Subject: folding camera quadcopter for travellers

Hello,

Our customers are walkers and travellers who film their own trips. We want a folding camera quadcopter for them, sold as a kit with three spare battery packs and a hand controller that uses the buyer's phone as its screen. We expect to sell 60,000 kits a year. It is a mid-priced product: cost matters on every part, but it mustn't feel cheap.

Ready to fly, the aircraft should weigh under 250 g, the limit of the lightest registration class. Folded, with its blades on, it must go into a bag pocket of 170 x 130 x 85 mm. The controller, packed, gets 165 x 120 x 55 mm, and must hold phones up to 80 mm wide.

We want 32 minutes in the air from one pack, at 7.3 V and about 35 W, and full thrust of at least twice the weight. In hover the camera must look anywhere from straight down to 60 degrees above the horizon, and also take upright pictures. The aircraft should see obstacles ahead and the ground below.

It flies outdoors in dry weather, up to 40 °C, and must survive a 12 g landing on its own feet. Packs are changed without tools and must not go in upside down. Pictures go on a microSD card (15 x 11 x 1 mm). Aircraft and controller each need a USB-C socket (mouth 8.34 x 2.56 mm).

We are plastic moulders with a board assembly line. Our presses won't fill walls thinner than 0.8 to 1.05 mm, depending on the plastic and the size of the part, and final assembly is by hand with small screwdrivers.

Regards,
Product management

The designer's answer:

**What the air time asks for**

Mass and endurance set everything else, so I start there. At 250 g each rotor lifts 0.61 N in hover. Landing at 12 g, with half the load on two front legs and half on the tail, gives 12 x 0.25 x 9.81 / 4 = 7.4 N a leg; I carry 7.5 N. Full thrust I take as 1.6 N a rotor.

Two pouch cells in series give 7.3 V x 2.56 Ah = 18.7 Wh. At 35 W that lasts 32 minutes, with nothing left over. The rotors therefore have to be large. With 151 mm across the tips, the ideal hover power at 267 g, which is what the pieces come to, is about 10 W for all four. If a third of the electrical power reaches the air, the motors take 30 W and the electronics 5 W. Rotors of 120 mm would fold more easily, but ideal power rises as the diameter falls: 43 W in all, and 26 minutes. I keep the large ones.

The motors are bought outrunners that drive the blades directly, rated 10 mN m. Hover takes roughly 5 W on each shaft; at an estimated 6,100 rpm (639 rad/s) that is 8 mN m. The blades are glass-filled nylon, hinged on shoulder screws 11 mm apart, so they swing free for packing and spin opens them. Front and rear rotor centres lie 149 mm apart in plan, so the discs just overlap. I set the front motors low but lean the rotors forward, so the front disc passes above the rear one.

**Four arms along one body**

Each arm is 70 to 83 mm from hinge to rotor, and two must lie along each flank. If all four turned on upright pins, the two on one side would want the same space. So only the rear arms turn on a nearly upright pin, 128.9° forward, and end high with the motors up. The front arms flip 156.5° about a level axis skewed 34.4°, and end low with the motors down.

A separate lock on each arm would be one more thing to forget. I use a spring detent instead: a sliding cam with a ridge, pressed on a fixed cam by a coil spring of 42 N, or 53 N over the crest. The arm meets its stop 10° before the cam is home, so the spring goes on pressing it there. On the 45° ramp at 3.3 mm radius that is 42 x 3.3 = 0.14 N m, friction apart. Full thrust tries to fold a rear arm with 1.6 N x 26 mm = 0.04 N m. On a front arm, thrust and landing both press toward the open stop.

The landing governs the front hinge. 7.5 N at about 75 mm gives 0.56 N m about the axis. With the spring's 0.14 N m that puts about 130 N on a steel ear of 1.7 x 1.85 mm: 42 MPa on the nylon that meets it. Across the axis about 0.4 N m bends the 2.96 mm shaft to 157 MPa. Shafts, plates and cams are therefore stainless 420, metal injection moulded and hardened. These small ramps and flats would cost too much milling at four sets a kit. Only the running fits are ground; the front shaft has 0.04 mm of play in its sleeve.

The arms are PA6-GF30, moulded hollow so that the leads run inside. The front tube is 15.8 x 9.6 mm with a 0.8 mm wall; 600 N mm from the leg gives about 9 MPa beside its joint. Arm and root are separate mouldings, because the tube's core must leave through its inner end and the root's hollows open toward the hull. A 5 mm spigot, bonded, joins them.

**Hull and pack**

A battery door in the belly would need a hole of about 43 x 65 mm in the hull's floor. I make the bay a drawer instead: the pack slides in from the tail and its cap completes the body. Two springy side latches free it when pinched. Rails in the floor run in grooves of the pack's belly and lead it onto a seven-blade plug, and two tabs under the deck are there to stop a pack that is upside down.

Hull (0.95 mm wall) and top cover (1.05 mm) are moulded in PC-ABS, with doubled walls behind the front hinges. A PA6-GF30 deck roofs the bay and carries the main, drive and port boards. The main board lies under a finned aluminium sink. Air enters by the grille behind the camera and leaves by four slots near the tail. The satellite board with the compass sits highest, and the two pack leads run side by side beneath it so that their fields cancel. USB-C, card slot and power key face the tail above the pack.

Two fisheye cameras in the nose look 36° outward; two cameras and an infrared rangefinder look down.

**Holding the picture still**

The camera hangs on three motors in the order pitch, yaw, roll. Two axes would save a motor, but quick yaw corrections would then fall to the whole aircraft. Rated torques are 3, 1.5 and 2 mN m. If the moving parts are 5 mm out of balance, pitch needs 25 g x 5 mm = 1.2 mN m, yaw about 1.0 with the camera looking down, and roll 0.6.

The yoke and the roll bracket are die-cast aluminium. They have thin sections and reamed or milled motor seats, and milling them from solid would take too long at 60,000 a year. One fine cable bundle runs unbroken through the hollow idler axle, the yaw shaft and the roll shaft. Four silicone dampers part the carrier from the airframe.

**The controller**

Two moulded ABS shells hold two 18650 cells, the board and the stick units. Fixed sticks would stand 62 mm high, over the 55 mm limit, so they unscrew and stow in soft pockets in the front edge. A jaw on two rails pulls out 90 mm and grips the phone. Its spring has a rate of 0.12 N/mm and is stretched about 80 mm at a 75 mm phone, which gives 9 to 10 N.

**Assembly and service**

Downward sensors, deck, main board and drive board go into the hull first, then the gimbal on its carrier and the cheeks. The arms follow, and the leads of their motors and lights are soldered to the drive board. The port board and the cover with its satellite board come next, then blades and pack. Four screws from below free the cover. Blades change with one screw each. A new arm needs a soldering iron, which I accept to save connectors; at the rear the taped lid under the hinge must come off too. Soldering and bonding go beyond the small screwdrivers of our final assembly, so product management must say whether it can do them.

**Against the brief**

- Under 250 g: missed. The pieces come to 267 g before wiring, because shells, arms and blades are as heavy as our thinnest mouldable walls make them. It can't be sold in the lightest class. Taking 17 g off the 65 g of cells, and more for the wiring, would leave less than 24 minutes at 35 W, so I ask product management: may it go into the next class?
- 32 minutes at 35 W: missed. It holds on paper only with the pack run flat, and nothing is left to land on. The cells must grow by a reserve, to be worked out and then tested in flight; that adds mass.
- Thrust: 4 x 1.6 = 6.4 N against 2.6 N of weight, 2.4 times; to be tested on a stand.
- Folded size: met as modelled, about 150 x 116 x 73 mm with the blades laid back, for a pocket of 170 x 130 x 85 mm; to be measured again once arms and bay have grown.
- Controller: met, about 144 x 106 x 46 mm of 165 x 120 x 55 mm with the sticks stowed. The phone pads open to about 86 mm between their lips, for a phone of 80 mm: met.
- Camera angles: met. Pitch runs from -135° to +70° about a line 5° below the hull's level. The hull hovers about 11° nose up, as the rotors lean forward, so the view reaches from well past straight down to 76° above the horizon, where 60° is asked. Roll reaches -135°; upright pictures need 90°.
- Obstacle and ground sensing: to be tested.
- 12 g landing: to be tested. At 267 g a leg takes 7.9 N, 5% more than I carried. The tail's half, 15.7 N, comes down on the four ribs of the pack's cap, whose stress is still to be worked out. I estimate 23 MPa in the hull's flank ahead of the front hinge, under half of yield but too much to hold for long. Larger cells and longer arms will raise these figures, so the test must include them.
- 40 °C: to be tested. In still air the inertial sensor and barometer may pass their 85 °C. The flight controller must therefore read the thermometers in both, which isn't in the model yet: at 75 °C on either it is to bar take-off, and at 80 °C in flight to land. It may slow the processor only on the ground, because flying depends on that chip too. The test comes before release and must show that at 40 °C neither limit stops a normal flight, and that the last 5 °C are enough for the way down.
- Pack change without tools: met. Each latch's hook is free after about 0.8 mm, and the latch's 5.9° of bend moves it 1.1 mm.
- Upside-down guard: not shown. A turned pack's latches overlap the tabs by 2.6 mm in height, but their front ends slope at 18° and may wedge the 1 mm tabs aside. Those ends must be squared, and the push that the tabs bear worked out.
- Card and USB-C: met. The card socket is 11.2 x 1.05 mm inside for a card of 11 x 1 mm; both USB-C mouths are 8.34 x 2.56 mm.
- Cost: not costed. Every part must be priced at 60,000 kits a year before release.

One more weak spot: the front blade tips pass less than 2 mm from the cheeks. A tip that strikes there can break off and hit someone, or bring the aircraft down. The front motors must move out, at the price of longer arms and more mass; how far has to be worked out from the play and flex of arms and blades.

The model that follows doesn't have the longer arms, the larger cells or the squared latch ends yet, and all three points hold up its release:

1. Give the blade tips room.
2. Settle the weight class, then size cells and bay.
3. Square the latches' front ends and work out the push on the tabs.

design.py (build123d, millimetres) builds the pieces and their assembly, and ends with product, the parts list, where each made piece names the folder of its shop programs. Its other words: bodies: what moves as one, the first standing still; joins: how the copies of a body hold; joints: a tree, each at 0 in the pose drawn; after: joints that move first; holds_by: the pair that keeps a setting, or hand, or load; lifted: off the floor for this move; stops: copies that meet at the end of a range; followers: pushed along until they touch; springs: their two ends; cables: drawn only; order: each copy with the way it comes from, and how far; show: about six seconds of the product at work; comes_out: pulls right out; beside: lies by the product; limbs: a latch, tab or flap that bends as part of its piece; yearly: how many are made in a year; spec: the ratings, loads, sizes and flows of such a product; drives: what moves each axis; tools: tool points with their payload; balances: it walks, flies, swims or balances. Part 1 of 4:

FILE: design.py
"""Folding camera quadcopter, with three spare packs and its controller."""

import math
from bisect import bisect
from functools import cache
from itertools import accumulate

from build123d import *

# The aircraft's sizes are in the hull's frame: x across, y rearward from the gimbal's pitch axis, z up from the belly.
# Handed pieces are drawn for the side x > 0, which is the aircraft's left.

# ---------------------------------------------------------------- hull and covers
WALL, COVER_WALL = 0.95, 1.05  # as thin as PC-ABS fills
DRAFT = 1.0
RIM_Z, RIM_KNEE, RIM_SLOPE = 45.8, 4, 9  # the seam between hull and top cover: level in the nose, then falling
THROAT_Y, TAIL_Y, WING_END = 8, 107, 109.5
# y, half width, crown, fullness, eye pod: x of its ridge, its top, its reach inward, its softness
COVER_ROWS = [(-11, 43, 46.3, 6, 32.2, 54.5, 11, 0.5), (-7, 40.1, 46.7, 5, 29.3, 54.5, 11.2, 0.52), (-3, 37.2, 47.8, 4, 26.4, 54.5, 12.5, 0.68),
              (1, 34.5, 49.2, 3.2, 24.2, 54.4, 15, 1), (5, 33, 50.5, 2.8, 22.6, 54.1, 17, 1.3), (11, 31.8, 52, 2.6, 21, 53.2, 18, 1.5),
              (19, 30.8, 53, 2.6, 19.5, 51.8, 18, 1.5), (28, 29.9, 53.6, 2.7, 18, 51, 17, 1.5), (38, 29.1, 53.7, 2.7, 17, 50, 16, 1.5),
              (50, 27.3, 53.3, 2.3, 16, 44, 15, 1.5), (63, 26.9, 52.2, 2.15, 16, 41, 15, 1.5), (77, 26.8, 50.3, 2.1, 16, 38, 15, 1.5),
              (91, 26.8, 47.4, 2.1, 16, 35, 15, 1.5), (102, 26.8, 43.8, 2.1, 16, 33, 15, 1.5), (112, 26.8, 39.5, 2.1, 16, 31, 15, 1.5)]
# the underside of the nose, in the same words
CHIN_ROWS = [(-11, 43, 45, 6, 32.2, 37.1, 11, 0.5), (-7, 40.1, 44.4, 5, 29.3, 37.1, 11.2, 0.52), (-3, 37.2, 43.2, 4, 26.4, 37, 12.5, 0.68),
             (1, 34.5, 41.2, 3.5, 24.2, 36.3, 15, 0.9), (5, 32.9, 38, 3.2, 22.6, 34.4, 17, 1), (8, 32, 35, 3, 21.4, 32.6, 18, 1), (11, 31, 32.5, 3, 20.5, 31, 18, 1)]
# y, half width at the rim, half width low down, belly height, corner radius
TUB_ROWS = [(6.5, 32.8, 31.2, 3.2, 3.2), (12, 31.8, 30.6, 2.1, 3.8), (19, 30.8, 28.6, 0.6, 5.5), (28, 29.9, 26.2, 0, 5.5), (38, 29.1, 26.1, 0, 5.5),
            (50, 27.3, 26.1, 0, 5.5), (63, 26.9, 26.1, 0, 5.5), (77, 26.8, 26.1, 0, 5.5), (92, 26.8, 26.1, 0, 5.5), (110, 26.8, 26.1, 0, 5.5)]
FLARE = 15  # depth under the rim over which the hull widens
# the gimbal's recess: z, half width, y of its back
RECESS_ROWS = [(-3, 23.9, 23.6), (6, 23.7, 23.4), (14, 23.5, 23.1), (22, 23.3, 22), (29, 22.9, 19.6), (34, 21.6, 16.3), (38, 19, 11.5), (41.6, 14.5, 6), (42.6, 12, 0), (43.3, 9, -7), (44.7, 7, -21)]
RECESS_DEEP, RECESS_FLAT = 24, 0.38  # depth of its round corners, and the share of its back that is straight
EYE, EYE_TURN, EYE_D, EYE_NOSE, EYE_LENS = (26, -2.4), 36, 17.4, 3.2, 11.8  # centre of the bezel's foot, and how far it looks outward
NOSE_Y = -4.5
WING = [(26, 83.5, 0), (38.2, 93, 5), (38.2, WING_END, 6)]
WING_CROWN, WING_EDGE = 42, 33.4
VENTS = [[(24.8, 87.5, 0.5), (24.8, 97.5, 0.5), (17.3, 99, 0.5), (23, 87.5, 0.5)], [(24.7, 101.3, 0.6), (24.7, 105, 0.6), (15.3, 106, 0.6), (15.3, 102.5, 0.6)]]
GRILLE_COUNT, GRILLE_PITCH, GRILLE_SLOT, GRILLE_ROWS = 9, 2.95, 1.7, [(3.3, 9.2), (10.2, 31)]
BROW_SLOT_Z, BROW_SLOT = 34, (13, 1.5)
DOWN_EYE, DOWN_EYE_D, DOWN_BOSS = (19, 30.6), 10.2, 1.4
RANGER_Y, RANGER_SIZE = 38.6, (18, 7)
BELLY_SLOT_Y, BELLY_SLOT = 27.9, (15.8, 2.4)
FOOT_X, FOOT_H = 19, 8
BELLY_WINDOW_AT, BELLY_WINDOW = (9.7, 76), (15.5, 21.4)
CHEEK_X, CHEEK_R, CHEEK_SCREW, CHEEK_TAB_Z = (24, 34.2), 11.8, (26.4, 11.8), (4.4, 7.9)
SHOULDER = [(25.6, 84, 0), (37.9, 90.3, 5), (37.9, 103.6, 6), (25.6, 105.4, 0)]
SHOULDER_H, SHOULDER_ROOF, LID_T = 10.8, 1, 0.95

NOSE_SCREW, NOSE_SEAT = (14, -1.9), 42.6  # holds the top cover from below, ahead of the yoke and beside the camera
COVER_TABS = (22, 44, 70)  # y of the tabs that locate the top cover
CATCH_X, CATCH_Y = 24.2, 104.3  # the ribs that the pack's hooks drop behind
# the walls are doubled behind the front hinges: outline and top of each plate
DOUBLERS = [([(28.7, 8.8), (28.4, 12), (27.3, 16.3), (32, 16.3), (32, 8.8)], 22.3), ([(27.4, 15.8), (26.3, 19), (24.7, 24), (24, 31), (27, 32.5), (32, 15.8)], 31)]
NOSE_UP, STAND_Z = 14.2, 29.2  # how the aircraft stands on its legs and tail

# ---------------------------------------------------------------- folding arms
FRONT_HINGE, FRONT_SKEW, FRONT_FOLD = (31.7, 23, 18.5), 34.4, 156.5  # middle of the root's face; the axis lies that far behind x
REAR_HINGE, REAR_LEAN, REAR_FOLD = (32.3, 96.5, 21.3), 6, 128.9  # on top of the lower shoulder
ROOT_D, ROOT_SCREW_Z, ROOT_SEAT = 15, 4.3, 4.2
FRONT_SEAM, REAR_SEAM = (42.4, 21.9, 17.9), (46.8, 110.4, 26.9)  # where each arm meets its root
FRONT_MOTOR, FRONT_CANT = (110.5, -1.1, 11.5), (10, 2)  # top of the motor's cup; lean forward and outward
REAR_MOTOR, REAR_CANT = (81.9, 145.6, 35.4), (12, 14)
FRONT_TUBE = (7.9, 4.8, 2.6, 0.24, 4.7, -2.4)  # half width, half height, fullness, rise of the leading edge; where it points: under the cup's rim, and aside
REAR_TUBE = (5.4, 4.4, 3, 0, 4.8, -1.7)
ARM_WALL, ARM_TAPER, SPIGOT = 0.8, 0.006, 5
# the arms' outer ends: x from the motor, half width, top, bottom, widest line, fullness, rise of the leading edge, y of the middle
FRONT_END = [(-14.5, 7.55, 0.3, -8.3, -3.6, 2.7, 0.17, -1.9), (-11, 7.5, -0.1, -6.2, -2.6, 3.2, 0.06, -1.85), (-6, 7.5, -0.3, -5.9, -1.8, 4, 0, -1.75),
             (0, 7.4, -0.3, -5.9, -1.6, 4, 0, -1.6), (6, 6.5, -0.3, -5.9, -1.6, 4, 0, -1.4), (10, 5.4, -0.4, -6.8, -1.6, 4, 0, -1.1), (12.5, 4.8, -0.7, -8.5, -1.6, 4, 0, -1)]
REAR_END = [(-14, 5.2, -2.2, -10.6, -6.2, 3, 0, -1.2), (-10.5, 5.6, -1.3, -8.4, -4.4, 3.2, 0, -1.2), (-7.5, 6.4, -0.6, -6, -2.4, 3.5, 0, -1), (-4, 6.8, -0.4, -5.7, -1.6, 4, 0, -0.6)]
CUP_D, CUP_H, CUP_DEEP, CUP_WIDEST, LEAD_WAY = 18.8, 6.1, 3.4, -1.6, (-4.9, -2.9)
LEG_AT, LEG_SECTION, LEG_SEAM, LEG_LENGTH = (13.5, -1), (6.8, 10.4), 34, 40.6
LAMP_X, LAMP_SECTION, LAMP_DROP = 11, (5.4, 9.6), 8.2
EAR_D, FORK_H, FORK_SLOT, SCALLOP = 10.2, 8.9, (2.4, 6.5), (6, 15)  # the scallop on the rear root: its middle and its diameter

# ---------------------------------------------------------------- hinge sets
SHAFT_D, SHAFT_FLATS, SHAFT_HEAD, SHAFT_COLLAR, SHAFT_TAP = 2.96, 2.4, (4, 6), 3.8, 4.2
JOURNAL_BORE, CAM_BORE = 3, 3.1  # ground in the cam plate; as moulded in the cams and the rear root
PLATE_Z, PLATE_HUB, PLATE_SCREW = (-1.2, -0.2), 7, (5.5, 52)  # the screws' radius, and their angle from the front
JOURNAL_D, JOURNAL_TOP = 4.6, 2.05  # the cam plate's sleeve, which the front shaft runs in
STOP_R, STOP_TOP, STOP_ARC, BLOCK_ARC, CUP_FLOOR = (4.5, 6.2), 1.85, 20, 30, 2  # the plate's two ears, and the root's block that swings between them
STOP_FACE = 180 - (FRONT_FOLD + BLOCK_ARC) / 2  # where an ear meets the block, from the plate's rear
CAM_D, CAM_T, CAM_RIDGE, CAM_RAMP, CAM_SPIGOT = 7, 0.8, (3, 1.1), 45, (4.7, 1.2)
CAM_LEAD = 10  # the arm meets its stop so many degrees before the cam is home, open and folded: more than the backlash, so the spring holds it there
FRONT_CAM_TURN, REAR_CAM_TURN = ((fold - 180) / 2 for fold in (FRONT_FOLD, REAR_FOLD))  # of the front plate and of the rear shaft
FRONT_CAM_Z, REAR_CAM_Z, REAR_CAM_T = -2.4, -2.7, 1.7  # the fixed cams' faces
SPRING_D, SPRING_WIRE, SPRING_COILS, SPRING_FREE, SPRING_FITTED = 7, 1, 2, 6.75, 4.95  # 42 N, and 53 N over the crest
HINGE_SCREW = (3.5, 7, 0.6)  # length, head and its height: it draws the spring down as it goes into the shaft's end

# ---------------------------------------------------------------- rotors
BELL_D, BELL_Z, MOTOR_BASE, STATOR_D, MOTOR_SLOTS, MOTOR_MAGNETS = 17, (3.8, 10.6), (15.6, 2.4), 13.4, 9, 12
MOTOR_BEARING, BEARING_Z = (2, 5, 2.3), (1.1, 5.6)
MOTOR_SCREW_R, MOTOR_SCREWS, MOTOR_TURN, MOTOR_SEAT = 4.6, (0, 120, 240), 38, 1.8
BLADE_PIN, BLADE_Z, BLADE_EYE, BLADE_BORE, BLADE_TAP = 5.5, 12.2, (6.2, 2.4), 2.4, 2.85
# x from the pin, leading edge, trailing edge, blade angle, thickness, height of the leading edge
BLADE_ROWS = [(1.5, 2, -2.2, 4, 1.8, 1.3), (4, 2.4, -3.3, 11, 1.6, 1.9), (7.5, 3.1, -5.5, 21, 1.3, 3.4), (12, 4.2, -8.5, 25, 1.1, 5), (18, 5.1, -10.2, 22.5, 1, 5.3),
              (27, 5, -10, 19, 1, 5.1), (39, 4.5, -8.7, 16, 0.95, 4.6), (52, 3.7, -7, 12.5, 0.9, 4.2), (63, 2.9, -5.4, 10.5, 0.9, 4), (70.2, 2.3, -4, 9, 0.85, 3.8)]
BLADE_EDGE = 0.82  # the aerofoil thins to the least wall that fills, and is rounded off there
FRONT_SPIN, REAR_SPIN = -122, -76.5

# ---------------------------------------------------------------- gimbal
PITCH_AXIS, GIMBAL_DIP, YAW_LEAN, LENS_Z, LENS_X = (0, 0, 14.5), 5, 15, 6, 1.3
PITCH_RANGE, YAW_RANGE, ROLL_RANGE = (-135, 70), (-28, 28), (-135, 46)
PIVOT_D, PIVOT_X, PIVOT_KEY = 14.4, (16.3, 19.2), (6, 2.3, 1.6)  # the key: diameter, flat, depth
YOKE = [(16.4, -3), (16.4, -4.8, 2), (10.7, -12.05, 2), (4.5, -12.05), (4.5, -16.1), (11.2, -16.1, 3), (19.1, -7.3, 3), (19.1, -3)]
YOKE_CHANNEL, YOKE_CHANNEL_W = [(7.6, -13.3), (11.3, -13.3, 1.5), (17.6, -5.4), (17.6, -20), (7.6, -20)], 4.2  # under each arm
SPOUT = (4.6, 8.8, 1.7)  # width, reach and top of the yaw motor's cable spout, which keys it in the yoke
YOKE_W, YOKE_HUB_D, YOKE_HUB_Z = 6.6, 13.6, (-18.6, -11.7)
YAW_DISC_D, YAW_DISC_Z, YAW_SCREWS = 14.6, (-11.3, -6.3), [(2.2, -2), (-2.2, -2)]
ROLL_RING_D, ROLL_RING_Y = 18.6, (1.2, 11)
ROLL_STOP, ROLL_PEG = (8.15, 9, 16, 1), (1.2, 5.5)  # the camera's lug: radii, arc, depth of its track; the peg that clocks the roll motor
CABLE_WAY, LEAD_IN = (2, 1.3), 0.3  # width and depth of the channels in the motors' backs; chamfer of the motors and their seats
PITCH_MOTOR, YAW_MOTOR, ROLL_MOTOR = (14.4, 6.2), (11, 6.9), (16, 8.6)  # diameter, length
PIVOT_SCREW_R, ROLL_SCREW_R, GIMBAL_SCREWS, HUB_BORE = 5.8, 4.3, (90, 210, 330), 2.2
IDLER_BEARING, IDLER_PILOT, IDLER_HOLLOW, AXLE_D, AXLE_BORE = (4, 7, 2.5), 4, 8.4, 5, 2.4  # MR74
PITCH_ARM_X, PITCH_ARM_T, PITCH_ARM_TOP = 26.7, 1.6, (12.5, 29)  # its middle plane; y and z of its screw
# y, half width, half height, fullness
CAMERA_FRONT = [(-22, 9.7, 7.1, 3.5), (-18, 10.9, 9, 3.1), (-13, 11.7, 10.4, 2.9), (-8, 12, 11, 2.8)]
CAMERA_BACK = [(-8, 12, 11, 2.8), (-4.5, 11.8, 10.75, 2.8), (-1.5, 11, 10.1, 2.7), (0.6, 9.4, 8.8, 2.4)]
CAMERA_RIBS, LENS_D, MODULE_Y, MODULE_EAR = (7, 2, 0.85), 9.6, -4, 7
HOOD_SLOT, ROLL_PILOT = (5.2, 1, 5.7), (5, 0.8)  # width, height and z of the two slots in the hood; the spigot that centres the camera
CARRIER_Z, DAMPER_Z, DAMPER_SEAT = (42.9, 44.1), (41.6, 45.4), 4.6
DAMPER_D, DAMPER_NECK, DAMPER_BORE, DAMPER_WEB = 8.8, 7.6, 3.2, (4.2, 6.6, 0.5)  # the web's two diameters and its thickness
SLEEVES = (2.35, 1.7, 6.5), (2.15, 1.5, 4.8)  # outside, bore and length of the cable's sleeves in the idler and in the roll bracket
DAMPER_FRONT, DAMPER_REAR = (19.5, 10), (19, 28)

# ---------------------------------------------------------------- deck and boards
DECK_Z, DECK_Y, DECK_HALF, DECK_RIB = (24.3, 25.15), (25, 106.5), 25.3, (20.7, 21.5)
DECK_WINDOWS = [(33.3, 29, 13), (60, 28, 30), (92.8, 33, 22)]  # y, width, length
DECK_SCREWS, PILLAR, PILLAR_TOP = [(23.7, 48), (23.7, 82)], (13, 77.6), 38.5
BOARD_Z, BOARD_T = 28, 0.8
MAIN_BOARD, MAIN_SCREWS = (40, 41.5, 53), [(16.5, 46), (16.5, 60)]  # width, length, y of the middle
DRIVE_BOARD, DRIVE_SCREWS = (43, 25.5, 94.5), [(19, 85), (19, 104)]
PORT_BOARD, SPACER = (42, 16, 100.3), (1.8, 3.2, 4.5)  # it stands on two spacers over the drive board's rear screws
PORT_Z = BOARD_Z + BOARD_T + SPACER[2]
GNSS_BOARD, GNSS_SCREWS, GNSS_Z, PATCH = (29, 23, 53), [(12, 53)], 44.8, (18, 2)
SINK_HALF, SINK_L, SINK_BASE, SINK_WALL, SINK_FINS = 18.4, 18.6, 2.4, 0.8, (7, 4, 0.8, 6)  # base above the board; count, pitch, thickness, height
CHIP = (14, 1.4)
# where the leads plug in, in each board's own frame
MAIN_PLUGS = {"gimbal": (-13.8, -16.8), "fisheyes": (-4.6, -16.8), "belly": (4, -16.8), "pitch": (13.8, -16.8), "pack": (7.6, -11.6), "port": (13.6, 17), "satellite": (-9.8, 17), "drive": (-16.2, 15.4), "antenna": (9.2, 12.5)}
DRIVE_PLUGS = {"pack": (3, -10.5), "front": (10.6, -7.6), "rear": (10.6, 1.4), "light": (19, 6), "main": (-10.5, 9.7), "port": (10.5, 9.7)}
PORT_PLUGS, SATELLITE_PLUG = {"main": (-9.5, 0.5), "drive": (17, -4)}, (0, 8)
USB_MOUTH, SD_MOUTH, SD_DEEP = (8.94, 3.26), (12, 1.45), 11.4  # USB-C shell round a mouth of 8.34 x 2.56; push-pull microSD socket
USB_AT, SD_AT, KEY_AT = (3, 109.3), (-9.5, 107.5), (12.8, 109.6)  # x and y of each mouth, and of the key's face
PANEL_HALF, PANEL_Y, PANEL_Z = 16.8, (108.3, 109.4), (29.2, 38.6)
PLUG_Z, PLUG_BLADES, PLUG_PITCH, PLUG_BACK, BULKHEAD_Y = 13, 7, 2, 38.2, (41, 42.3)

# ---------------------------------------------------------------- pack
CASE_HALF, CASE_Z, CASE_Y, CASE_WALL = 21.3, (1.3, 23.9), (44, 109), 0.9
CASE_STEP, CASE_GROOVE, BAY_PLAY = (0.8, 17), (1.4, 1.6, 0.35), 0.15  # the flanks step out by so much at that height; x, width and depth of the belly's grooves
CAP_Y = 107.3
CAP_ROWS = [(0, 21.8, 114.6), (0.8, 24.2, 117.2), (2.6, 25.5, 118.8), (6.5, 26.1, 119.8), (11, 26.1, 120.1), (16.5, 26, 120.1), (22.5, 25.7, 120), (28.4, 25.2, 119.7)]  # z, half width, y of the back
CAP_H, CAP_BOW, CAP_WALL = CAP_ROWS[-1][0], 3.6, 0.9
CAP_RIBS, CAP_RIB_T, CAP_RIB_Z = (14.2, 16.4), 1.2, -0.7
LATCH_Z, LATCH_H, LATCH_ROOT, LATCH_X, HOOK_X, BUTTON = 10.3, 9, (88, 92.5), (22.7, 23.9), 24.95, (108, 115, 12, 26.9)
CELL, CELL_Y, CELL_Z = (38, 54, 9.3), 53.5, 3.1
PACK_BOARD, PACK_BOARD_Y, SOCKET, BOARD_PAD = (36, 17), 49, (17, 7), (14, 4)
SPARES = [(16.4 + 64.3 * k, -126) for k in range(3)]

# ---------------------------------------------------------------- controller
REMOTE_AT = (-90.4, -110)
REMOTE_PLAN = [(72, -48.5, 24), (69.5, 54, 26)]
REMOTE_SEAM, REMOTE_TOP, REMOTE_FLOOR, REMOTE_WALL = 30, 42, 10, 1.6
GRIP_AT, GRIP_SIZE = (49.5, -14.5), (19.5, 31.5)
STICK_AT, STICK_RING, STICK_PIVOT, STICK_TILT, STICK_Z, STICK_EAR = (46.5, 28), (26, 22), 30, 18, (46, 62), 13.5
BIG_KEY, SMALL_KEY, MODE_KEY = (25.8, 0.8, 11), (19, 18.7, 7), (0.8, 13, 6, 3)  # x, y, diameter; y, length, width, travel each way
KEY_Z, KEY_TRAVEL = 36.5, 0.25  # top of the keys' switches, and their stroke
LIGHTS, LIGHT_Y, LIGHT_PITCH, LIGHT_D = 4, -22, 5.9, 2.4
POCKET_X, POCKET, PORT = 33.5, (26.5, 10.5, 22, 7.7), (12.5, 6.5)  # frame and mouth of the sticks' pockets; recess of the USB-C socket
POCKET_NECK, POCKET_DEEP, CROWN = (11, 5), 8.6, (5, 0.9)  # length and height of the mouth over the stick's shank; notches across the stick's head, and their depth
TICK, TICK_Y = (0.6, 2.2, 0.3), -7.3
BLISTER = [(29, 39, 5), (59, 33, 5), (64.5, 43.5, 8), (51, 53.2, 14), (29, 53.2, 5)]  # the raised shoulders beside the clamp
THUMB_AT, THUMB_TURN, THUMB_LUG, THUMB_MOUTH = (48.6, 53.6), 10, (10.3, -8.5, 1.5), (14.6, 4.6)  # the tilt wheel and the shutter key, in the back
WHEEL, WHEEL_SWING, SHUTTER_TRAVEL = (15, 4, -5.5), 25, 0.5  # diameter, width, y of the axis
REMOTE_ANTENNAS, REMOTE_USB_Y = (34.5, 28), -47.5
REMOTE_BOARD = [(8, -46.4, 1), (8, -37, 1), (19, -37, 1.5), (19, -18, 1), (31, -18, 1.5), (31, 12, 1.5), (24, 24, 1.5)]
REMOTE_BOARD_Z, REMOTE_BOARD_T, REMOTE_BOARD_SCREWS, REMOTE_SCREWS = 32.4, 1, [(14, -31), (13, 10)], [(54, -28), (24.5, 43)]
REMOTE_CELL, CELLS_AT, CRADLES_Y = (18.4, 65), (25.5, -34, 21), (-22, 27)  # 18650; the middle of its foot; y of its cradles
CELL_PLUG, STICK_PLUG, THUMB_PLUG, COAX_PLUG = (25.5, -13), (25.5, 8), (18, 19.4), (9.2, 14.4)  # all but the last under the board
CLAMP_W, CLAMP_PULL, RAIL_X, RAIL, GUIDE_Y = 36, 90, 12, (5, 4), (46.5, 48)  # all but the jaw's width
PHONE_PAD, PAD_X = (11, 6.6, 1, 2.9), (9, 34)  # each pad's length, height, and thickness in its groove and at its lips; x of those on the jaw and on the shoulders
PAD_FLOOR, PAD_SUNK = 31.3, 1.6  # the pads' lower edge, and how deep they lie in the shoulders
JAW_TOP = PAD_FLOOR + PHONE_PAD[1]
CLAMP_SPRING, CLAMP_SPRING_AT, PEG = (5.6, 0.65, 108, 79.5, 82), (-32.5, 27), (2.4, 2.8)  # outside, wire, coils, free and fitted length; y and z of its fixed end

# ---------------------------------------------------------------- screws
SCREW_D, SCREW_HEAD, PILOT, CLEAR, HEAD_ROOM, BOSS_D = 1.6, (2.8, 0.7), 1.25, 1.8, 3.2, 3.8
GIMBAL_SCREW_D, GIMBAL_SCREW_HEAD, REMOTE_SCREW_D = 1.4, (2.4, 0.6), 2.2


# ---------------------------------------------------------------- modelling aids
def tan(angle):
    return math.tan(math.radians(angle))


def polar(radius, angle):
    return radius * math.cos(math.radians(angle)), radius * math.sin(math.radians(angle))


def box(x0, x1, y0, y1, r=0.0):
    """Corners of a rectangle, rounded by r."""
    return [(x0, y0, r), (x1, y0, r), (x1, y1, r), (x0, y1, r)]


def pad(width, length, r=0.0, x=0.0, y=0.0):
    return box(x - width / 2, x + width / 2, y - length / 2, y + length / 2, r)


def whole(half):
    """A run of corners on the side x > 0, and its mirror image."""
    return half + [(-c[0], *c[1:]) for c in reversed(half) if c[0]]


def outline(corners, z=0.0, inset=0.0):
    """A closed wire through corners (x, y, radius), moved inward by inset."""
    spots = [Vector(c[0], c[1], z) for c in corners]
    turn = math.copysign(1, sum(a.cross(b).Z for a, b in zip(spots, spots[1:] + spots[:1])))
    runs = []
    for k, (spot, corner) in enumerate(zip(spots, corners)):
        come, go = (spot - spots[k - 1]).normalized(), (spots[(k + 1) % len(spots)] - spot).normalized()
        left = Vector(0, 0, turn).cross(come + go) / (1 + come.dot(go))
        spot, bend = spot + left * inset, math.copysign(1, come.cross(go).Z * turn)
        radius = max(corner[2] - bend * inset, 0.1) if len(corner) > 2 and corner[2] else 0
        reach = radius * math.sqrt(max(left.length**2 - 1, 0))
        runs.append((spot - come * reach, spot + left.normalized() * bend * radius * (left.length - 1), spot + go * reach))
    edges = []
    for (a, m, b), (c, _, _) in zip(runs, runs[1:] + runs[:1]):
        edges += [Edge.make_three_point_arc(a, m, b)] if (b - a).length > 1e-6 else []
        edges += [Edge.make_line(b, c)] if (c - b).length > 1e-6 else []
    return Wire(edges)


def stepped(corners, levels, at=Plane.XY, ruled=True):
    """A solid through one outline at levels (z, inset)."""
    return at.location * Solid.make_loft([outline(corners, z, inset) for z, inset in levels], ruled)


def prism(corners, z0, z1, draft=0.0, at=Plane.XY, inset=0.0):
    """An outline drawn from z0 to z1; it narrows on the way by the draft angle."""
    if not draft:
        return at.location * Solid.extrude(Face(outline(corners, z0, inset)), (0, 0, z1 - z0))
    return stepped(corners, [(z0, inset), (z1, inset + abs(z1 - z0) * tan(draft))], at)


def turned(profile, x=0.0, y=0.0, at=Plane.XY, arc=360):
    """A profile of corners (r, z, radius) revolved about the upright through x, y."""
    return at.location * Pos(x, y) * Solid.revolve(Rot(90, 0, 0) * Face(outline(profile)), arc, Axis.Z)


def pin(d, z0, z1, x=0.0, y=0.0, draft=0.0, at=Plane.XY):
    """A round of diameter d at z0, which narrows toward z1 by the draft angle."""
    return turned([(0, z0), (d / 2, z0), (d / 2 - abs(z1 - z0) * tan(draft), z1), (0, z1)], x, y, at)


def sector(r0, r1, a0, a1, z0, z1, at=Plane.XY):
    return at.location * Rot(0, 0, a0) * turned(box(r0, r1, z0, z1), arc=a1 - a0)


def both(*shapes):
    """Features of the side x > 0, with their mirror images."""
    return [twin for shape in shapes for twin in (shape, shape.mirror(Plane.YZ))]


def sides(*spots):
    return [(side * x, *rest) for x, *rest in spots for side in (1, -1)]


def cut(*shapes):
    add(shapes, mode=Mode.SUBTRACT, clean=False)


def join(*shapes):
    add(shapes, clean=False)


def one(shapes):
    """The largest solid that a boolean leaves."""
    return max(shapes.solids(), key=lambda solid: solid.volume)


def between(rows, t):
    """The row at t, on curves that pass through the given rows and never overshoot them."""
    rates = [[(v - u) / (b[0] - a[0]) for u, v in zip(a, b)] for a, b in zip(rows, rows[1:])]
    slopes = [rates[0], *([2 * p * q / (p + q) if p * q > 0 else 0 for p, q in zip(a, b)] for a, b in zip(rates, rates[1:])), rates[-1]]
    k = min(max(bisect([row[0] for row in rows], t) - 1, 0), len(rows) - 2)
    h = rows[k + 1][0] - rows[k][0]
    s = (t - rows[k][0]) / h
    return [(1 + 2 * s) * (1 - s) ** 2 * a + s * (1 - s) ** 2 * h * p + s * s * (3 - 2 * s) * b + s * s * (s - 1) * h * q
            for a, b, p, q in zip(rows[k], rows[k + 1], slopes[k], slopes[k + 1])]


def stations(rows, parts):
    """The rows, with more laid in between them."""
    return [between(rows, a[0] + (b[0] - a[0]) * k / parts) for a, b in zip(rows, rows[1:]) for k in range(parts)] + [list(rows[-1])]


def spaced(line, count):
    """count + 1 points at even steps along a run of points."""
    run = [0, *accumulate((b - a).length for a, b in zip(line, line[1:]))]
    spots = [(bisect(run, s := run[-1] * k / count) - 1, s) for k in range(1, count)]
    return [line[0], *(line[i] + (line[i + 1] - line[i]) * ((s - run[i]) / (run[i + 1] - run[i])) for i, s in spots), line[-1]]


def ring(a, b, n, count=24):
    """Points round an oval of half-axes a and b; n is 2 for an ellipse and more for a fuller shape."""
    fine = [Vector(*(size * math.copysign(abs(v) ** (2 / n), v) for size, v in zip((a, b), polar(1, k / 2)))) for k in range(721)]
    return spaced(fine, count)[:-1]


def skin(grid, inset=0.0, closed=True):
    """A smooth solid through sections of points, or the one that lies inset inside it. Open sections are shut by a line."""
    middle, moved = sum(grid[len(grid) // 2], Vector()) / len(grid[0]), []
    for i, row in enumerate(grid):
        before, after, last = grid[max(i - 1, 0)], grid[min(i + 1, len(grid) - 1)], len(row) - 1
        ways = [row[(j + 1) % len(row)] - row[j - 1] if closed else row[min(j + 1, last)] - row[max(j - 1, 0)] for j in range(len(row))]
        moved.append([way.cross(b - a).normalized() for way, a, b in zip(ways, before, after)])
    inward = math.copysign(inset, sum(n.dot(middle - p) for n, p in zip(moved[len(grid) // 2], grid[len(grid) // 2]))) * math.copysign(1, inset)
    wires = []
    for i, (row, normals) in enumerate(zip(grid, moved)):
        if i in (0, len(grid) - 1):
            face = (row[len(row) // 3] - row[0]).cross(row[2 * len(row) // 3] - row[0]).normalized()
            normals = [n - face * n.dot(face) for n in normals]
        points = [p + n * inward for p, n in zip(row, normals)]
        curve = Edge.make_spline(points, periodic=closed, parameters=list(range(len(points) + closed)))
        wires.append(Wire([curve] if closed else [curve, Edge.make_line(points[-1], points[0])]))
    return Solid.make_loft(wires)


def across(half):
    """A full section from the points of its half at x > 0, which runs from the rim to the middle."""
    return half + [Vector(-p.X, p.Y, p.Z) for p in half[-2::-1]]


SIDE = Plane.YZ  # sketches in (y, z), drawn along x
FRONT = Plane((0, 0, 0), (1, 0, 0), (0, -1, 0))  # sketches in (x, z), drawn toward the nose
UP = (Align.CENTER, Align.CENTER, Align.MIN)


# ---------------------------------------------------------------- frames of the hinges, eyes and motors
def rim(y):
    return RIM_Z - max(y - RIM_KNEE, 0) * tan(RIM_SLOPE)


def motor_frame(at, cant, seam):
    """z is the rotor's axis and x runs outward along the arm."""
    up, out = Vector(tan(cant[1]), -tan(cant[0]), 1).normalized(), Vector(at) - Vector(seam)
    return Plane(at, out - up * out.dot(up), up)


EYE_AT = Plane((*EYE, RIM_Z), (*polar(1, EYE_TURN), 0), (*polar(1, EYE_TURN - 90), 0))  # z looks out, y is up
FRONT_AT = Plane(FRONT_HINGE, (*polar(1, FRONT_SKEW + 90), 0), (*polar(1, FRONT_SKEW), 0))  # z is the axis, x rearward, y up
REAR_AT = Plane(REAR_HINGE, (1, 0, 0), (0, *polar(1, 90 - REAR_LEAN)))  # z is the axis
FRONT_ARM_AT = motor_frame(FRONT_MOTOR, FRONT_CANT, FRONT_SEAM)
REAR_ARM_AT = motor_frame(REAR_MOTOR, REAR_CANT, REAR_SEAM)
GIMBAL_AT = Plane(PITCH_AXIS, (1, 0, 0), (0, *polar(1, 90 + GIMBAL_DIP)))
LEAN_AT = Plane((0, 0, 0), (1, 0, 0), (0, *polar(1, 90 + YAW_LEAN)))  # the yaw axis, in the gimbal's frame


# ---------------------------------------------------------------- the skin
def under_rim(lift=0.0):
    return prism([(-80, -80), (200, -80), (200, rim(200) + lift), (RIM_KNEE, RIM_Z + lift), (-80, RIM_Z + lift)], -100, 100, at=SIDE)


def humped(row, way):
    """A section of the top cover (way 1) or of the chin (way -1): a dome with the eye pod blended in."""
    y, half, crown, n, ridge, top, reach, soft = row
    base, line = rim(y), []
    for k in range(241):
        x = half * math.cos(math.radians(k * 90 / 240))
        dome = abs(crown - base) * (1 - min(x / half, 1) ** n) ** (1 / n)
        pod = abs(top - base) * (max(1 - ((x - ridge) / (half - ridge)) ** 2, 0) ** 0.5 if x > ridge else max(1 - ((ridge - x) / reach) ** 2, 0) ** soft)
        high = (dome**6 + pod**6) ** (1 / 6) if k else 0
        line.append(Vector(x - high * tan(DRAFT) * x / half, y, base + way * high))
    right = spaced(line, 18)
    return across([right[0] - Vector(0, 0, way * (right[1] - right[0]).length)] + right)


@cache
def dome(inset=0.0):
    return skin([humped(row, 1) for row in stations(COVER_ROWS, 2)], inset, closed=False)


@cache
def chin(inset=0.0):
    return skin([humped(row, -1) for row in stations(CHIN_ROWS, 2)], inset, closed=False)


@cache
def tub(inset=0.0):
    grid = []
    for y, top, low, belly, r in stations(TUB_ROWS, 2):
        deep = rim(y) - belly - r
        flare = top - low - deep * tan(DRAFT)
        line = [Vector(top + 0.1, y, rim(y) + 3)]
        line += [Vector(low + (deep - d) * tan(DRAFT) + flare * (1 + math.cos(math.pi * min(d / FLARE, 1))) / 2, y, rim(y) - d) for d in (deep * k / 40 for k in range(40))]
        line += [Vector(low - r + polar(r, a)[0], y, belly + r - polar(r, a)[1]) for a in range(0, 91, 5)] + [Vector(0, y, belly)]
        grid.append(across(spaced(line, 26)))
    return skin(grid, inset, closed=False)


@cache
def recess(inset=0.0):
    grid = []
    for z, half, back in stations(RECESS_ROWS, 2):
        flat = RECESS_FLAT * half
        corner = [polar(1, a) for a in range(-90, 91)]
        right = [Vector(flat + (half - flat) * c, back - RECESS_DEEP * (1 - s), z) for c, s in corner]
        right = spaced([Vector(0, right[0].Y, z), *right, Vector(0, back, z)], 16)
        grid.append(across(right)[:-1])
    return skin(grid, inset)


def plan():
    """The nose seen from above: the two faces that carry the eye bezels, and the hollow between them."""
    inner, outer = (EYE_AT.from_local_coords((x, 0, 0)) for x in (-EYE_D / 2 - 0.1, 30))
    return whole([(13, NOSE_Y, 11), (inner.X, inner.Y), (outer.X, outer.Y), (outer.X, WING_END - 2)])


def wing(inset=0.0):
    """The tail of the top cover, which roofs the rear hinges."""
    half = WING[1][0] + 1
    eaves = WING_EDGE - inset / math.cos(2 * math.atan((WING_CROWN - WING_EDGE) / half))
    arch = Wire([Edge.make_three_point_arc((-half, 70, eaves), (0, 70, WING_CROWN - inset), (half, 70, eaves)),
                 *Wire.make_polygon([(half, 70, eaves), (half, 70, 20), (-half, 70, 20), (-half, 70, eaves)], close=False).edges()])
    corners = whole([(20, 79), *WING[1:]])
    solid = one(prism(corners, 27, 46, 3, inset=inset - 0.2) & Solid.extrude(Face(arch), (0, 50, 0)))
    return solid if inset else solid.fillet(0.8, [e for e in solid.edges() if e.bounding_box().min.Z > 30 and e.center().Y > 80])


@cache
def cover_body(inset=0.0):
    return one(one(dome(inset) & prism(plan(), RIM_Z - 20, RIM_Z + 12, DRAFT, inset=inset - 20 * tan(DRAFT))).fuse(wing(inset)))


def throat(inset=0.0):
    """What lies between the hull's front face and its open tail; both lean for draft."""
    front, back = THROAT_Y + inset, TAIL_Y + 2 * bool(inset)
    return prism([(front + 0.6, -10), (back - 0.5, -10), (back + 0.2, 60), (front - 0.6, 60)], -50, 50, at=SIDE)


@cache
def hull_body(inset=0.0):
    nose = one(chin(inset) & prism(plan(), RIM_Z + 6, RIM_Z - 20, DRAFT, inset=inset - 6 * tan(DRAFT)))
    return one(one(nose.fuse(one(tub(inset) & throat(inset)))) - recess(-inset))


def foot(inset=0.0):
    """One of the belly's two feet, or the pocket inside it."""
    base = outline(box(FOOT_X - 4.2, FOOT_X + 4, 41.5, 58.5, 2.5), 1.6, inset)
    tip = outline(box(FOOT_X - 1.6, FOOT_X + 1.8, 48.2, 52.6, 1.4), -FOOT_H + 2.5 * inset, inset * 0.7)
    return Solid.make_loft([base, tip], True)


def shoulder_slab(z0, z1):
    return prism(pad(60, 60), z0, z1, at=REAR_AT)


def shoulder(inset, top):
    """The lower shoulder's pocket or lid, which widens downward."""
    return one(prism(SHOULDER, 8, 24, 0.5, inset=inset) & shoulder_slab(-SHOULDER_H - 0.5, top))


def front_boss(grow=0.0):
    """The front hinge's pad, which runs out rearward into the flank."""
    r = ROOT_D / 2 + grow
    return Solid.make_loft([Wire.make_circle(r, FRONT_AT.offset(PLATE_Z[0] + grow)), Wire.make_ellipse(r + 3.8, r + 0.9, Plane(FRONT_AT.location * Pos(3.6, 0, -11)))], True)


def plate_screws(turn=0.0):
    return [polar(PLATE_SCREW[0], 180 + turn + way * PLATE_SCREW[1]) for way in (1, -1)]


def hinge_holes():
    """For a front hinge's cams and its two screws: place, drill and depth."""
    return [(0, 0, CAM_D + 0.3, 8.7), *((x, y, PILOT, 7.5) for x, y in plate_screws(FRONT_CAM_TURN))]


def lead_window():
    """The way for a front motor's leads, beside its hinge."""
    return prism(pad(5.2, 5, 1, FRONT_HINGE[1] + 1.9, FRONT_HINGE[2]), 33, 23.4, DRAFT, SIDE)


def damper_post(x, y, foot_z):
    """A post with a spigot for a damper."""
    seat = DAMPER_SEAT / 2
    return turned([(0, foot_z), (seat + (DAMPER_Z[0] - foot_z) * tan(0.6), foot_z), (seat, DAMPER_Z[0]), (DAMPER_BORE / 2, DAMPER_Z[0]),
                   (DAMPER_BORE / 2 - 0.04, DAMPER_Z[1]), (0, DAMPER_Z[1])], x, y)


def hull_screw_seats(grow=0.0):
    """Counterbores that open downward: for the cheeks' screws and for the top cover's."""
    return both(pin(HEAD_ROOM + 0.2 + grow, -1, CHEEK_TAB_Z[0] - WALL + grow, *CHEEK_SCREW, draft=DRAFT), pin(HEAD_ROOM + 0.3 + grow, 35, NOSE_SEAT - WALL + grow, *NOSE_SCREW, draft=DRAFT))


def nose_wells(grow=0.0):
    """The top cover's two front bosses stand in them."""
    return both(pin(BOSS_D + 0.3 + 2 * grow, NOSE_SEAT - grow, RIM_Z + 1, *NOSE_SCREW, draft=-DRAFT))


def tab_windows():
    return both(prism(box(24.6, 35, CHEEK_TAB_Z[0], CHEEK_TAB_Z[1] + 0.15), -CHEEK_SCREW[1] - 2.05, 30, at=FRONT))


def case_fall(y):
    """How far each face of the pack's case has closed in at y, by its draft."""
    return (CASE_Y[1] - y) * tan(0.5)


def case_side(y):
    return CASE_HALF - case_fall(y)


def floor_rails():
    """They run in the grooves of the pack's belly and rise with its draft."""
    x, wide, deep = CASE_GROOVE
    top = [(y, CASE_Z[0] + deep + case_fall(y) - BAY_PLAY) for y in (CASE_Y[0] + 2, TAIL_Y - 6)]
    return both(prism([(top[0][0], WALL / 2), *top, (TAIL_Y - 2, WALL / 2)], x - wide / 2 + 0.3, x + wide / 2 - 0.3, at=SIDE))

def make_hull(drilled=True):
    """The lower hull: pack bay, gimbal recess with its grille, belly, hinge bosses and lower shoulders."""
    with BuildPart() as hull:
        join(hull_body())
        join(*both(foot(), turned([(0, -DOWN_BOSS), (DOWN_EYE_D / 2 + 0.9, -DOWN_BOSS), (DOWN_EYE_D / 2 + 1.4, 4.5), (0, 4.5)], *DOWN_EYE), front_boss()))
        join(prism(pad(RANGER_SIZE[0] + 3, RANGER_SIZE[1] + 3, RANGER_SIZE[1] / 2 + 1.4, y=RANGER_Y), 0.5, -0.5, 25))
        join(*both(one(prism(SHOULDER, 24, 8, 0.5) & shoulder_slab(-SHOULDER_H, 0))))
        cut(hull_body(WALL), *both(foot(WALL)))
        cut(*both(shoulder(1.5, -SHOULDER_ROOF), shoulder(1.1, LID_T - SHOULDER_H)))
        # ribs in each shoulder key the fixed cam; their fronts are drafted against the hinge's lean
        ribs = [[(y - 0.06, -0.5), (y + 0.2, REAR_CAM_Z), (y + 1.8, REAR_CAM_Z), (y + 1.8, -0.5)] for y in (CAM_D / 2 + 0.05, -CAM_D / 2 - 1.85)]
        join(*both(*(REAR_AT.location * prism(rib, -5.4, 4.2, at=SIDE) for rib in ribs)))
        # columns for the deck, which also guide the pack, and the catches for its hooks
        inner = [prism(box(case_side(y + 1) + CASE_STEP[0] + BAY_PLAY, 28, y - 1.7, y + 1.7, 1.5), DECK_Z[0], -1, -0.5) for x, y in DECK_SCREWS]
        inner += [prism(box(CATCH_X + 0.1, 28, CATCH_Y + 0.1, TAIL_Y - 0.7), 18, -1, -0.5), pin(5.2, CHEEK_TAB_Z[0], 0, *CHEEK_SCREW, draft=-DRAFT)]
        inner += [one(Part() + [prism(corners, -1, top, 0.5) for corners, top in DOUBLERS])]
        join(*both(*(one(rib & tub(WALL / 2)) for rib in inner)), *floor_rails())
        add(under_rim(), mode=Mode.INTERSECT, clean=False)
        join(*both(one(damper_post(*DAMPER_FRONT, 26) - recess(-WALL / 2)), one(one(pin(5.2, NOSE_SEAT, 35, *NOSE_SCREW, draft=-DRAFT) & chin(WALL / 2)) - recess(-WALL / 2))))
        join(*both(one(pin(BOSS_D + 2.2, NOSE_SEAT + 2.4, NOSE_SEAT - WALL - 0.1, *NOSE_SCREW, draft=DRAFT) - chin(WALL / 2))))
        cut(*nose_wells(), *hull_screw_seats(), *both(pin(CLEAR, 0, 9, *CHEEK_SCREW), pin(CLEAR, 38, 45, *NOSE_SCREW), pin(PILOT, DAMPER_Z[1] - 5, 47, *DAMPER_FRONT)))
        cut(*both(*(pin(PILOT, DECK_Z[0] - 4.5, 26, x, y) for x, y in DECK_SCREWS)))
        # the front hinges' seats, with the way for the motor leads
        cut(*both(pin(ROOT_D + 0.8, PLATE_Z[0], 6, at=FRONT_AT), lead_window()))
        if drilled:
            cut(*both(*(pin(size, PLATE_Z[0] - deep, 0, x, y, at=FRONT_AT) for x, y, size, deep in hinge_holes())))
        cut(*both(pin(CAM_BORE, -2, 1, at=REAR_AT), prism(box(87.5, 92, 23.6, 40, 1), 24, 28, at=SIDE)))
        cut(*both(prism(box(24.7, 29, CHEEK_TAB_Z[0] + 1, PITCH_ARM_TOP[1] + 1, 0.5), -THROAT_Y - WALL - 0.6, 0, at=FRONT), pin(EYE_LENS + 0.3, -2.5, 2, at=EYE_AT)))
        cut(*tab_windows())
        # the air inlet behind the gimbal
        with BuildSketch(FRONT.offset(-26)):
            for low, high in GRILLE_ROWS:
                with Locations((0, (low + high) / 2)), GridLocations(GRILLE_PITCH, 1, GRILLE_COUNT, 1):
                    SlotOverall(high - low, GRILLE_SLOT, rotation=90)
            with Locations((0, BROW_SLOT_Z)):
                SlotOverall(*BROW_SLOT)
        extrude(amount=14, mode=Mode.SUBTRACT, clean=False)
        cut(*both(pin(DOWN_EYE_D + 0.1, -3, 0.8 - DOWN_BOSS, *DOWN_EYE), pin(DOWN_EYE_D - 2.4, -3, 4, *DOWN_EYE), prism(pad(*BELLY_WINDOW, 3.2, *BELLY_WINDOW_AT), -1, 2, 10)))
        cut(prism(pad(RANGER_SIZE[0] + 0.1, RANGER_SIZE[1] + 0.1, RANGER_SIZE[1] / 2, y=RANGER_Y), -1, 0.1), prism(pad(RANGER_SIZE[0] - 1.9, RANGER_SIZE[1] - 1.9, 2.5, y=RANGER_Y), -1, 2))
        cut(prism(pad(*BELLY_SLOT, 1.15, y=BELLY_SLOT_Y), -1, 2))
    return hull.part


def tail_notch():
    """The room for the port panel."""
    return prism([(-PANEL_HALF - 0.25, 25), (PANEL_HALF + 0.25, 25), (PANEL_HALF + 0.1, PANEL_Z[1] + 0.1, 1), (-PANEL_HALF - 0.1, PANEL_Z[1] + 0.1, 1)], -WING_END - 1, 2 - WING_END, at=FRONT)


def make_port_panel():
    """It closes the tail round the USB-C socket, the microSD card and the power key, high enough above the pack for a plug and a finger."""
    top = PORT_Z + BOARD_T
    with BuildPart() as panel:
        with BuildSketch(FRONT.offset(-PANEL_Y[1])):
            add(Face(outline(box(-PANEL_HALF, PANEL_HALF, *PANEL_Z, 1))))
            for (x, _), (w, h), (wider, higher) in ((USB_AT, USB_MOUTH, (0.1, 0.1)), (SD_AT, SD_MOUTH, (0.3, 3.6)), (KEY_AT, (4, 3.2), (0, -0.4))):
                with Locations((x, top + h / 2)):
                    RectangleRounded(w + wider, h + higher, 1.5 if x == USB_AT[0] else 0.8, mode=Mode.SUBTRACT)
        extrude(amount=PANEL_Y[1] - PANEL_Y[0])
    return panel.part


def make_top_cover():
    with BuildPart() as cover:
        join(cover_body())
        cut(cover_body(COVER_WALL))
        # walls that part the bay from the hinge roofs, and the sockets that steady the rear shafts
        top = REAR_AT.from_local_coords((0, 0, FORK_H + 2))
        join(*both(*(one(rib & wing(WALL / 2)) for rib in (prism(box(25.8, 26.7, 83, WING_END), 28, 42, -0.5), pin(5.2, 28, 42, top.X, top.Y, draft=-DRAFT)))))
        cut(under_rim())
        bosses = [(*NOSE_SCREW, NOSE_SEAT), (*PILLAR, PILLAR_TOP), (*GNSS_SCREWS[0], GNSS_Z + BOARD_T)]
        join(*both(*(one(pin(BOSS_D, z, 58, x, y, draft=-DRAFT) & dome(WALL / 2)) for x, y, z in bosses)))
        join(*both(pin(BOSS_D + 0.02, NOSE_SEAT, RIM_Z + 1, *NOSE_SCREW, draft=-DRAFT)))
        for y in COVER_TABS:
            edge = between(TUB_ROWS, y + 2)[1] - WALL - 0.25
            tab = prism([(edge - 1.3, rim(y) - 1.8), (edge - 0.15, rim(y) - 1.8), (edge, rim(y) + 0.4), (edge + 0.7, rim(y) + 0.6), (edge + 0.7, rim(y) + 9), (edge - 1.5, rim(y) + 9)], -y - 2, 2 - y, at=FRONT)
            join(*both(one(tab & dome(WALL / 2))))
        cut(*both(*(pin(PILOT + 0.05, z - 1, z + 4.5, x, y, draft=0.55) for x, y, z in bosses), pin(CAM_BORE + 0.25, 28, top.Z + 1.4, top.X, top.Y)))
        cut(*both(*(prism(vent, 36, 48, -2) for vent in VENTS), pin(EYE_LENS + 0.3, -2.5, 2, at=EYE_AT)), tail_notch())
    return cover.part


def cheek_body(inset=0.0):
    low, high = PITCH_AXIS[2] - CHEEK_R, PITCH_AXIS[2] + 7.2
    back = [(12, low + 0.2, 5.5), (24, 10.5, 5.5), (24, 26.5, 5.5), (9.5, 32.5, 6)]
    corners = [(-CHEEK_R, low, CHEEK_R - 0.3), *back, (-CHEEK_R, high, CHEEK_R - 0.3)]
    return stepped(corners, [(CHEEK_X[0] - inset, inset), (32.3 - inset / 2, inset + 0.3), (33.6 - inset * 0.9, 1.8 + inset / 2), (CHEEK_X[1] - inset, 5)], SIDE)


@cache
def make_left_cheek():
    """The fairing over the gimbal's side pivot; its tab is screwed from the belly."""
    x, y = CHEEK_SCREW
    with BuildPart() as cheek:
        join(cheek_body())
        cut(one(cheek_body(WALL) & prism([(-20, -5), (13, -5), (13, 40), (-20, 40)], 20, 40, at=SIDE)))
        cut(one(tub(-0.15) & throat(-0.15)), front_boss(0.1), prism(pad(40, 40), PLATE_Z[0] - 0.1, 20, at=FRONT_AT))
        join(one(prism(box(y - 2.2, y + 1.9, CHEEK_TAB_Z[0] - 0.05, CHEEK_TAB_Z[1]), 34, x - 1.6, 0.5, SIDE) & cheek_body(0.2)))
        cut(pin(PILOT, 4, 9, x, y))
    return cheek.part


def make_right_cheek():
    return mirror(make_left_cheek(), Plane.YZ)


def make_eye_bezel():
    lens, collar = EYE_LENS / 2, EYE_LENS / 2 + 0.1
    with BuildPart() as bezel:
        with BuildSketch(Plane.XZ):
            Polygon((4.55, -2), (collar, -2), (collar, 0), (EYE_D / 2, 0), (EYE_D / 2 - 0.1, 0.7), (lens + 0.8, EYE_NOSE), (lens + 0.05, EYE_NOSE), (lens + 0.05, 1.4), (4.55, 1.4), align=None)
        revolve()
    return bezel.part


@cache
def make_left_shoulder_lid():
    with BuildPart() as lid:
        join(one(prism(SHOULDER, 8, 24, 0.5, inset=1.15) & shoulder_slab(-SHOULDER_H, LID_T - SHOULDER_H)))
        # doubled where the folded front arm can be pressed on it
        join(one(one(prism(SHOULDER, 8, 24, 0.5, inset=1.9) & prism(box(20, 45, 80, REAR_HINGE[1] - 5), 8, 24, 0.5)) & shoulder_slab(0.5 - SHOULDER_H, 2 * LID_T - SHOULDER_H)))
    return lid.part


def make_right_shoulder_lid():
    return mirror(make_left_shoulder_lid(), Plane.YZ)


def deck_bores(grow=0.0):
    """The hollows of the deck's tall posts, which open downward."""
    return both(pin(HEAD_ROOM + 0.5 + grow, DECK_Z[0] - 1, PILLAR_TOP - WALL + grow, *PILLAR, draft=0.7), pin(3 + grow, DECK_Z[0] - 1, DAMPER_Z[0] - 1.2 + grow, *DAMPER_REAR, draft=0.7))


def make_deck():
    """The roof of the pack bay, which carries the boards, the pack's plug and two of the dampers."""
    (z0, z1), (front, rear), edge = DECK_Z, (y for _, y in DECK_SCREWS), DECK_RIB[1]
    lugs = [corner for y in (front, rear) for corner in ((edge, y - 5, 1), (DECK_HALF, y - 2, 1), (DECK_HALF, y + 2, 1), (edge, y + 5, 1))]
    nose = CASE_Z[1] - case_fall(front + 3) + BAY_PLAY
    with BuildPart() as deck:
        with BuildSketch(Plane.XY.offset(z0)):
            add(Face(outline(whole([(edge + 0.3, DECK_Y[0], 3), *lugs, (edge, 98, 1), (edge + 2.2, 100, 1), (edge + 2.2, DECK_Y[1], 1)]))))
            for y, width, length in DECK_WINDOWS:
                with Locations((0, y)):
                    RectangleRounded(width, length, 3, mode=Mode.SUBTRACT)
        extrude(amount=z1 - z0)
        join(*both(prism(box(DECK_RIB[0] - 0.1, edge - 0.1, 32, 101.5), z0 + 0.4, z1 + 1.2)))
        join(*both(prism([(front - 3, z0 + 0.4), (front - 3, nose), (front + 3, nose), (front + 10, z0 + 0.4)], 18, 19, at=SIDE)))  # they hold the pack's nose down
        join(*both(prism(box(22.4, 23.4, 101.5, 105), z0 + 0.4, LATCH_Z + LATCH_H / 2 + 2, 0.6)))  # they bar a pack that is upside down
        join(prism(box(-11.5, 11.5, *BULKHEAD_Y), z0 + 0.4, PLUG_Z - 3.5, 0.6))
        join(*both(*(pin(BOSS_D, BOARD_Z, z0 + 0.4, x, y, draft=-DRAFT) for x, y in MAIN_SCREWS + DRIVE_SCREWS)))
        join(*both(pin(5.2, PILLAR_TOP, z0 + 0.4, *PILLAR, draft=-0.7), damper_post(*DAMPER_REAR, z0 + 0.4)))
        cut(*deck_bores(), *both(pin(CLEAR, 30, 40, *PILLAR), pin(PILOT, 38, 47, *DAMPER_REAR), *(pin(CLEAR, 23, 27, x, y) for x, y in DECK_SCREWS)))
        cut(*both(*(pin(PILOT, 23, 30, x, y) for x, y in MAIN_SCREWS + DRIVE_SCREWS)))
        cut(prism([(-7.7, 5), (7.7, 5), (7.55, PLUG_Z + 2.55), (-7.55, PLUG_Z + 2.55)], -46, -40, at=FRONT))
    return deck.part


# ---------------------------------------------------------------- arms
def oval(x, half, top, bottom, mid, n, rise, y=0.0):
    """A section across an arm; its widest line lies at mid and rises toward the leading edge."""
    return [Vector(x, y + p.X, mid + p.Y * ((top - mid) if p.Y > 0 else (mid - bottom)) / ((top - bottom) / 2) - rise * p.X) for p in ring(half, (top - bottom) / 2, n)]


def tube_row(front, run, inset=0.0, taper=ARM_TAPER):
    """The tube's section at run from its seam, in the frame of its motor."""
    half, high, n, rise, drop, aside = FRONT_TUBE if front else REAR_TUBE
    seam = FRONT_ARM_AT.to_local_coords(Vector(FRONT_SEAM)) if front else REAR_ARM_AT.to_local_coords(Vector(REAR_SEAM))
    x, less = seam.X + run, inset + taper * run
    mid = -drop + (seam.Z + drop) * x / seam.X
    return x, half - less, mid + high - less, mid - high + less, mid, n, rise, aside * (1 - x / seam.X)


def tube(front, run0, run1, inset, taper=0.009):
    """A length of the tube's bore, or of the spigot that goes into it."""
    return Solid.make_loft([Wire([Edge.make_spline(oval(*tube_row(front, run, inset, taper)), periodic=True, parameters=list(range(25)))]) for run in (run0, run1)], True)


def tube_way(front):
    a, b = tube_row(front, 0), tube_row(front, 1)
    return Vector(1, b[7] - a[7], b[4] - a[4]).normalized()


def along_tube(front, at):
    """A frame at a point, whose z runs outward along the tube and whose y is up."""
    return Plane(at, Vector(0, 0, 1).cross(tube_way(front)), tube_way(front))


def arm_rows(front):
    end = FRONT_END if front else REAR_END
    length = end[0][0] - 5 - tube_row(front, 0)[0]
    return stations([tube_row(front, length * k) for k in (0, 0.25, 0.5, 0.72, 0.88, 1)] + end, 2)


def arm_bore(front, grow=0.0):
    """The tube's hollow, and the way from it into the motor's cup."""
    x0, end = tube_row(front, 0)[0], (FRONT_END if front else REAR_END)[0][0] - 1.5
    return [tube(front, -1, end - x0 + grow, ARM_WALL - grow), prism(box(-1.7, 1.7, *LEAD_WAY, 0.5), end + 6, 1.6, 0.5, along_tube(front, (-8, -1.2, 0)), -grow / 4)]


def tip_frame(front, hand=1):
    """The frame of the leg or the light, which stands square to the tube."""
    (x, y), out = LEG_AT if front else (LAMP_X, 0), tube_way(front)
    out = Vector(out.X, hand * out.Y, out.Z)
    return Plane((x, hand * y, 0), out, Vector(0, 0, 1) - out * out.Z)


def motor_cup():
    return turned([(0, -CUP_H), (CUP_D / 2 - 0.65, -CUP_H, 0.6), (CUP_D / 2, CUP_WIDEST), (CUP_D / 2 - 0.22, 0, 0.2), (0, 0)])


def lead_slot(front, grow=0.0):
    at = Plane((3.5, 0, 0), tip_frame(front).x_dir, tip_frame(front).z_dir)
    return at.location * Pos(-3.5, 0) * Rot(0, 0, 30) * prism(box(-0.5, 10.4 if front else 8.6, -7.6, -6.4), LEAD_WAY[0] + 0.1 - grow, 2, -0.5, inset=-grow)


def cup_hollows(front):
    """The motor's seat, the screws' holes, the vents between them, and a groove for leads that runs on to the tip."""
    holes = [pin(MOTOR_BASE[0] + 0.1, -CUP_DEEP, 3, draft=-4.5 if front else -7.6), pin(BELL_D + 0.8, 0.05, 4), pin(3, -CUP_H - 1, 0)]
    holes += [sector(6.3, 7.7, 172, 306, LEAD_WAY[0] - 0.05, 1), lead_slot(front)]
    for angle in MOTOR_SCREWS:
        spot = polar(MOTOR_SCREW_R, angle + MOTOR_TURN)
        holes += [pin(CLEAR, -CUP_H - 1, 0, *spot), pin(HEAD_ROOM, -CUP_H - 1, -CUP_DEEP - MOTOR_SEAT, *spot)]
        holes += [Rot(0, 0, angle + MOTOR_TURN + 60) * prism(pad(1.8, 2.2, 0.4, x=4), -CUP_H - 1, 0)]
    return holes


@cache
def make_left_front_arm():
    """A hollow wing with the motor's cup and the leg that holds an antenna."""
    at, leg = tip_frame(True), pad(*LEG_SECTION, 2)
    with BuildPart() as arm:
        join(skin([oval(*row) for row in arm_rows(True)]), motor_cup())
        join(stepped(leg, [(-0.4, 1.4), (-0.9, 0.45), (CUP_WIDEST, 0), (-LEG_SEAM, 0.45)], at), prism(pad(3, 6.4, 0.8, -2.6), -4, -21, 0.7, at))
        cut(*arm_bore(True), *cup_hollows(True), prism(leg, -LEG_SEAM - 1, -2, 0.5, at, 1.3))
    return arm.part


def make_right_front_arm():
    return mirror(make_left_front_arm(), Plane.XZ)


def make_leg_cap():
    top, tip = pad(*LEG_SECTION, 2), pad(3.6, 4.6, 1.5, x=-0.3)
    with BuildPart() as cap:
        join(Solid.make_loft([outline(top, 0, 0.45), outline(pad(4.9, 7.6, 1.6, x=-0.15), -4), outline(tip, LEG_SEAM - LEG_LENGTH)]), prism(top, 0, 2.2, 2, inset=1.36))
        cut(prism(pad(1.6, 5.6, 0.3), 3, -3, 1))
    return cap.part


@cache
def make_left_rear_arm():
    """A hollow tube with the motor's cup and the housing of a status light."""
    at, lamp = tip_frame(False), pad(*LAMP_SECTION, 2)
    with BuildPart() as arm:
        join(skin([oval(*row) for row in arm_rows(False)]), motor_cup())
        join(stepped(lamp, [(-0.7, 0.8), (CUP_WIDEST, 0), (-LAMP_DROP, 0.15)], at), prism(pad(4, 8.6, 1, -2.4), -1.2, -5.2, 1, at))
        cut(*arm_bore(False), *cup_hollows(False), prism(lamp, -LAMP_DROP - 1, -1.9, 1, at, 1))
    return arm.part


def make_right_rear_arm():
    return mirror(make_left_rear_arm(), Plane.XZ)
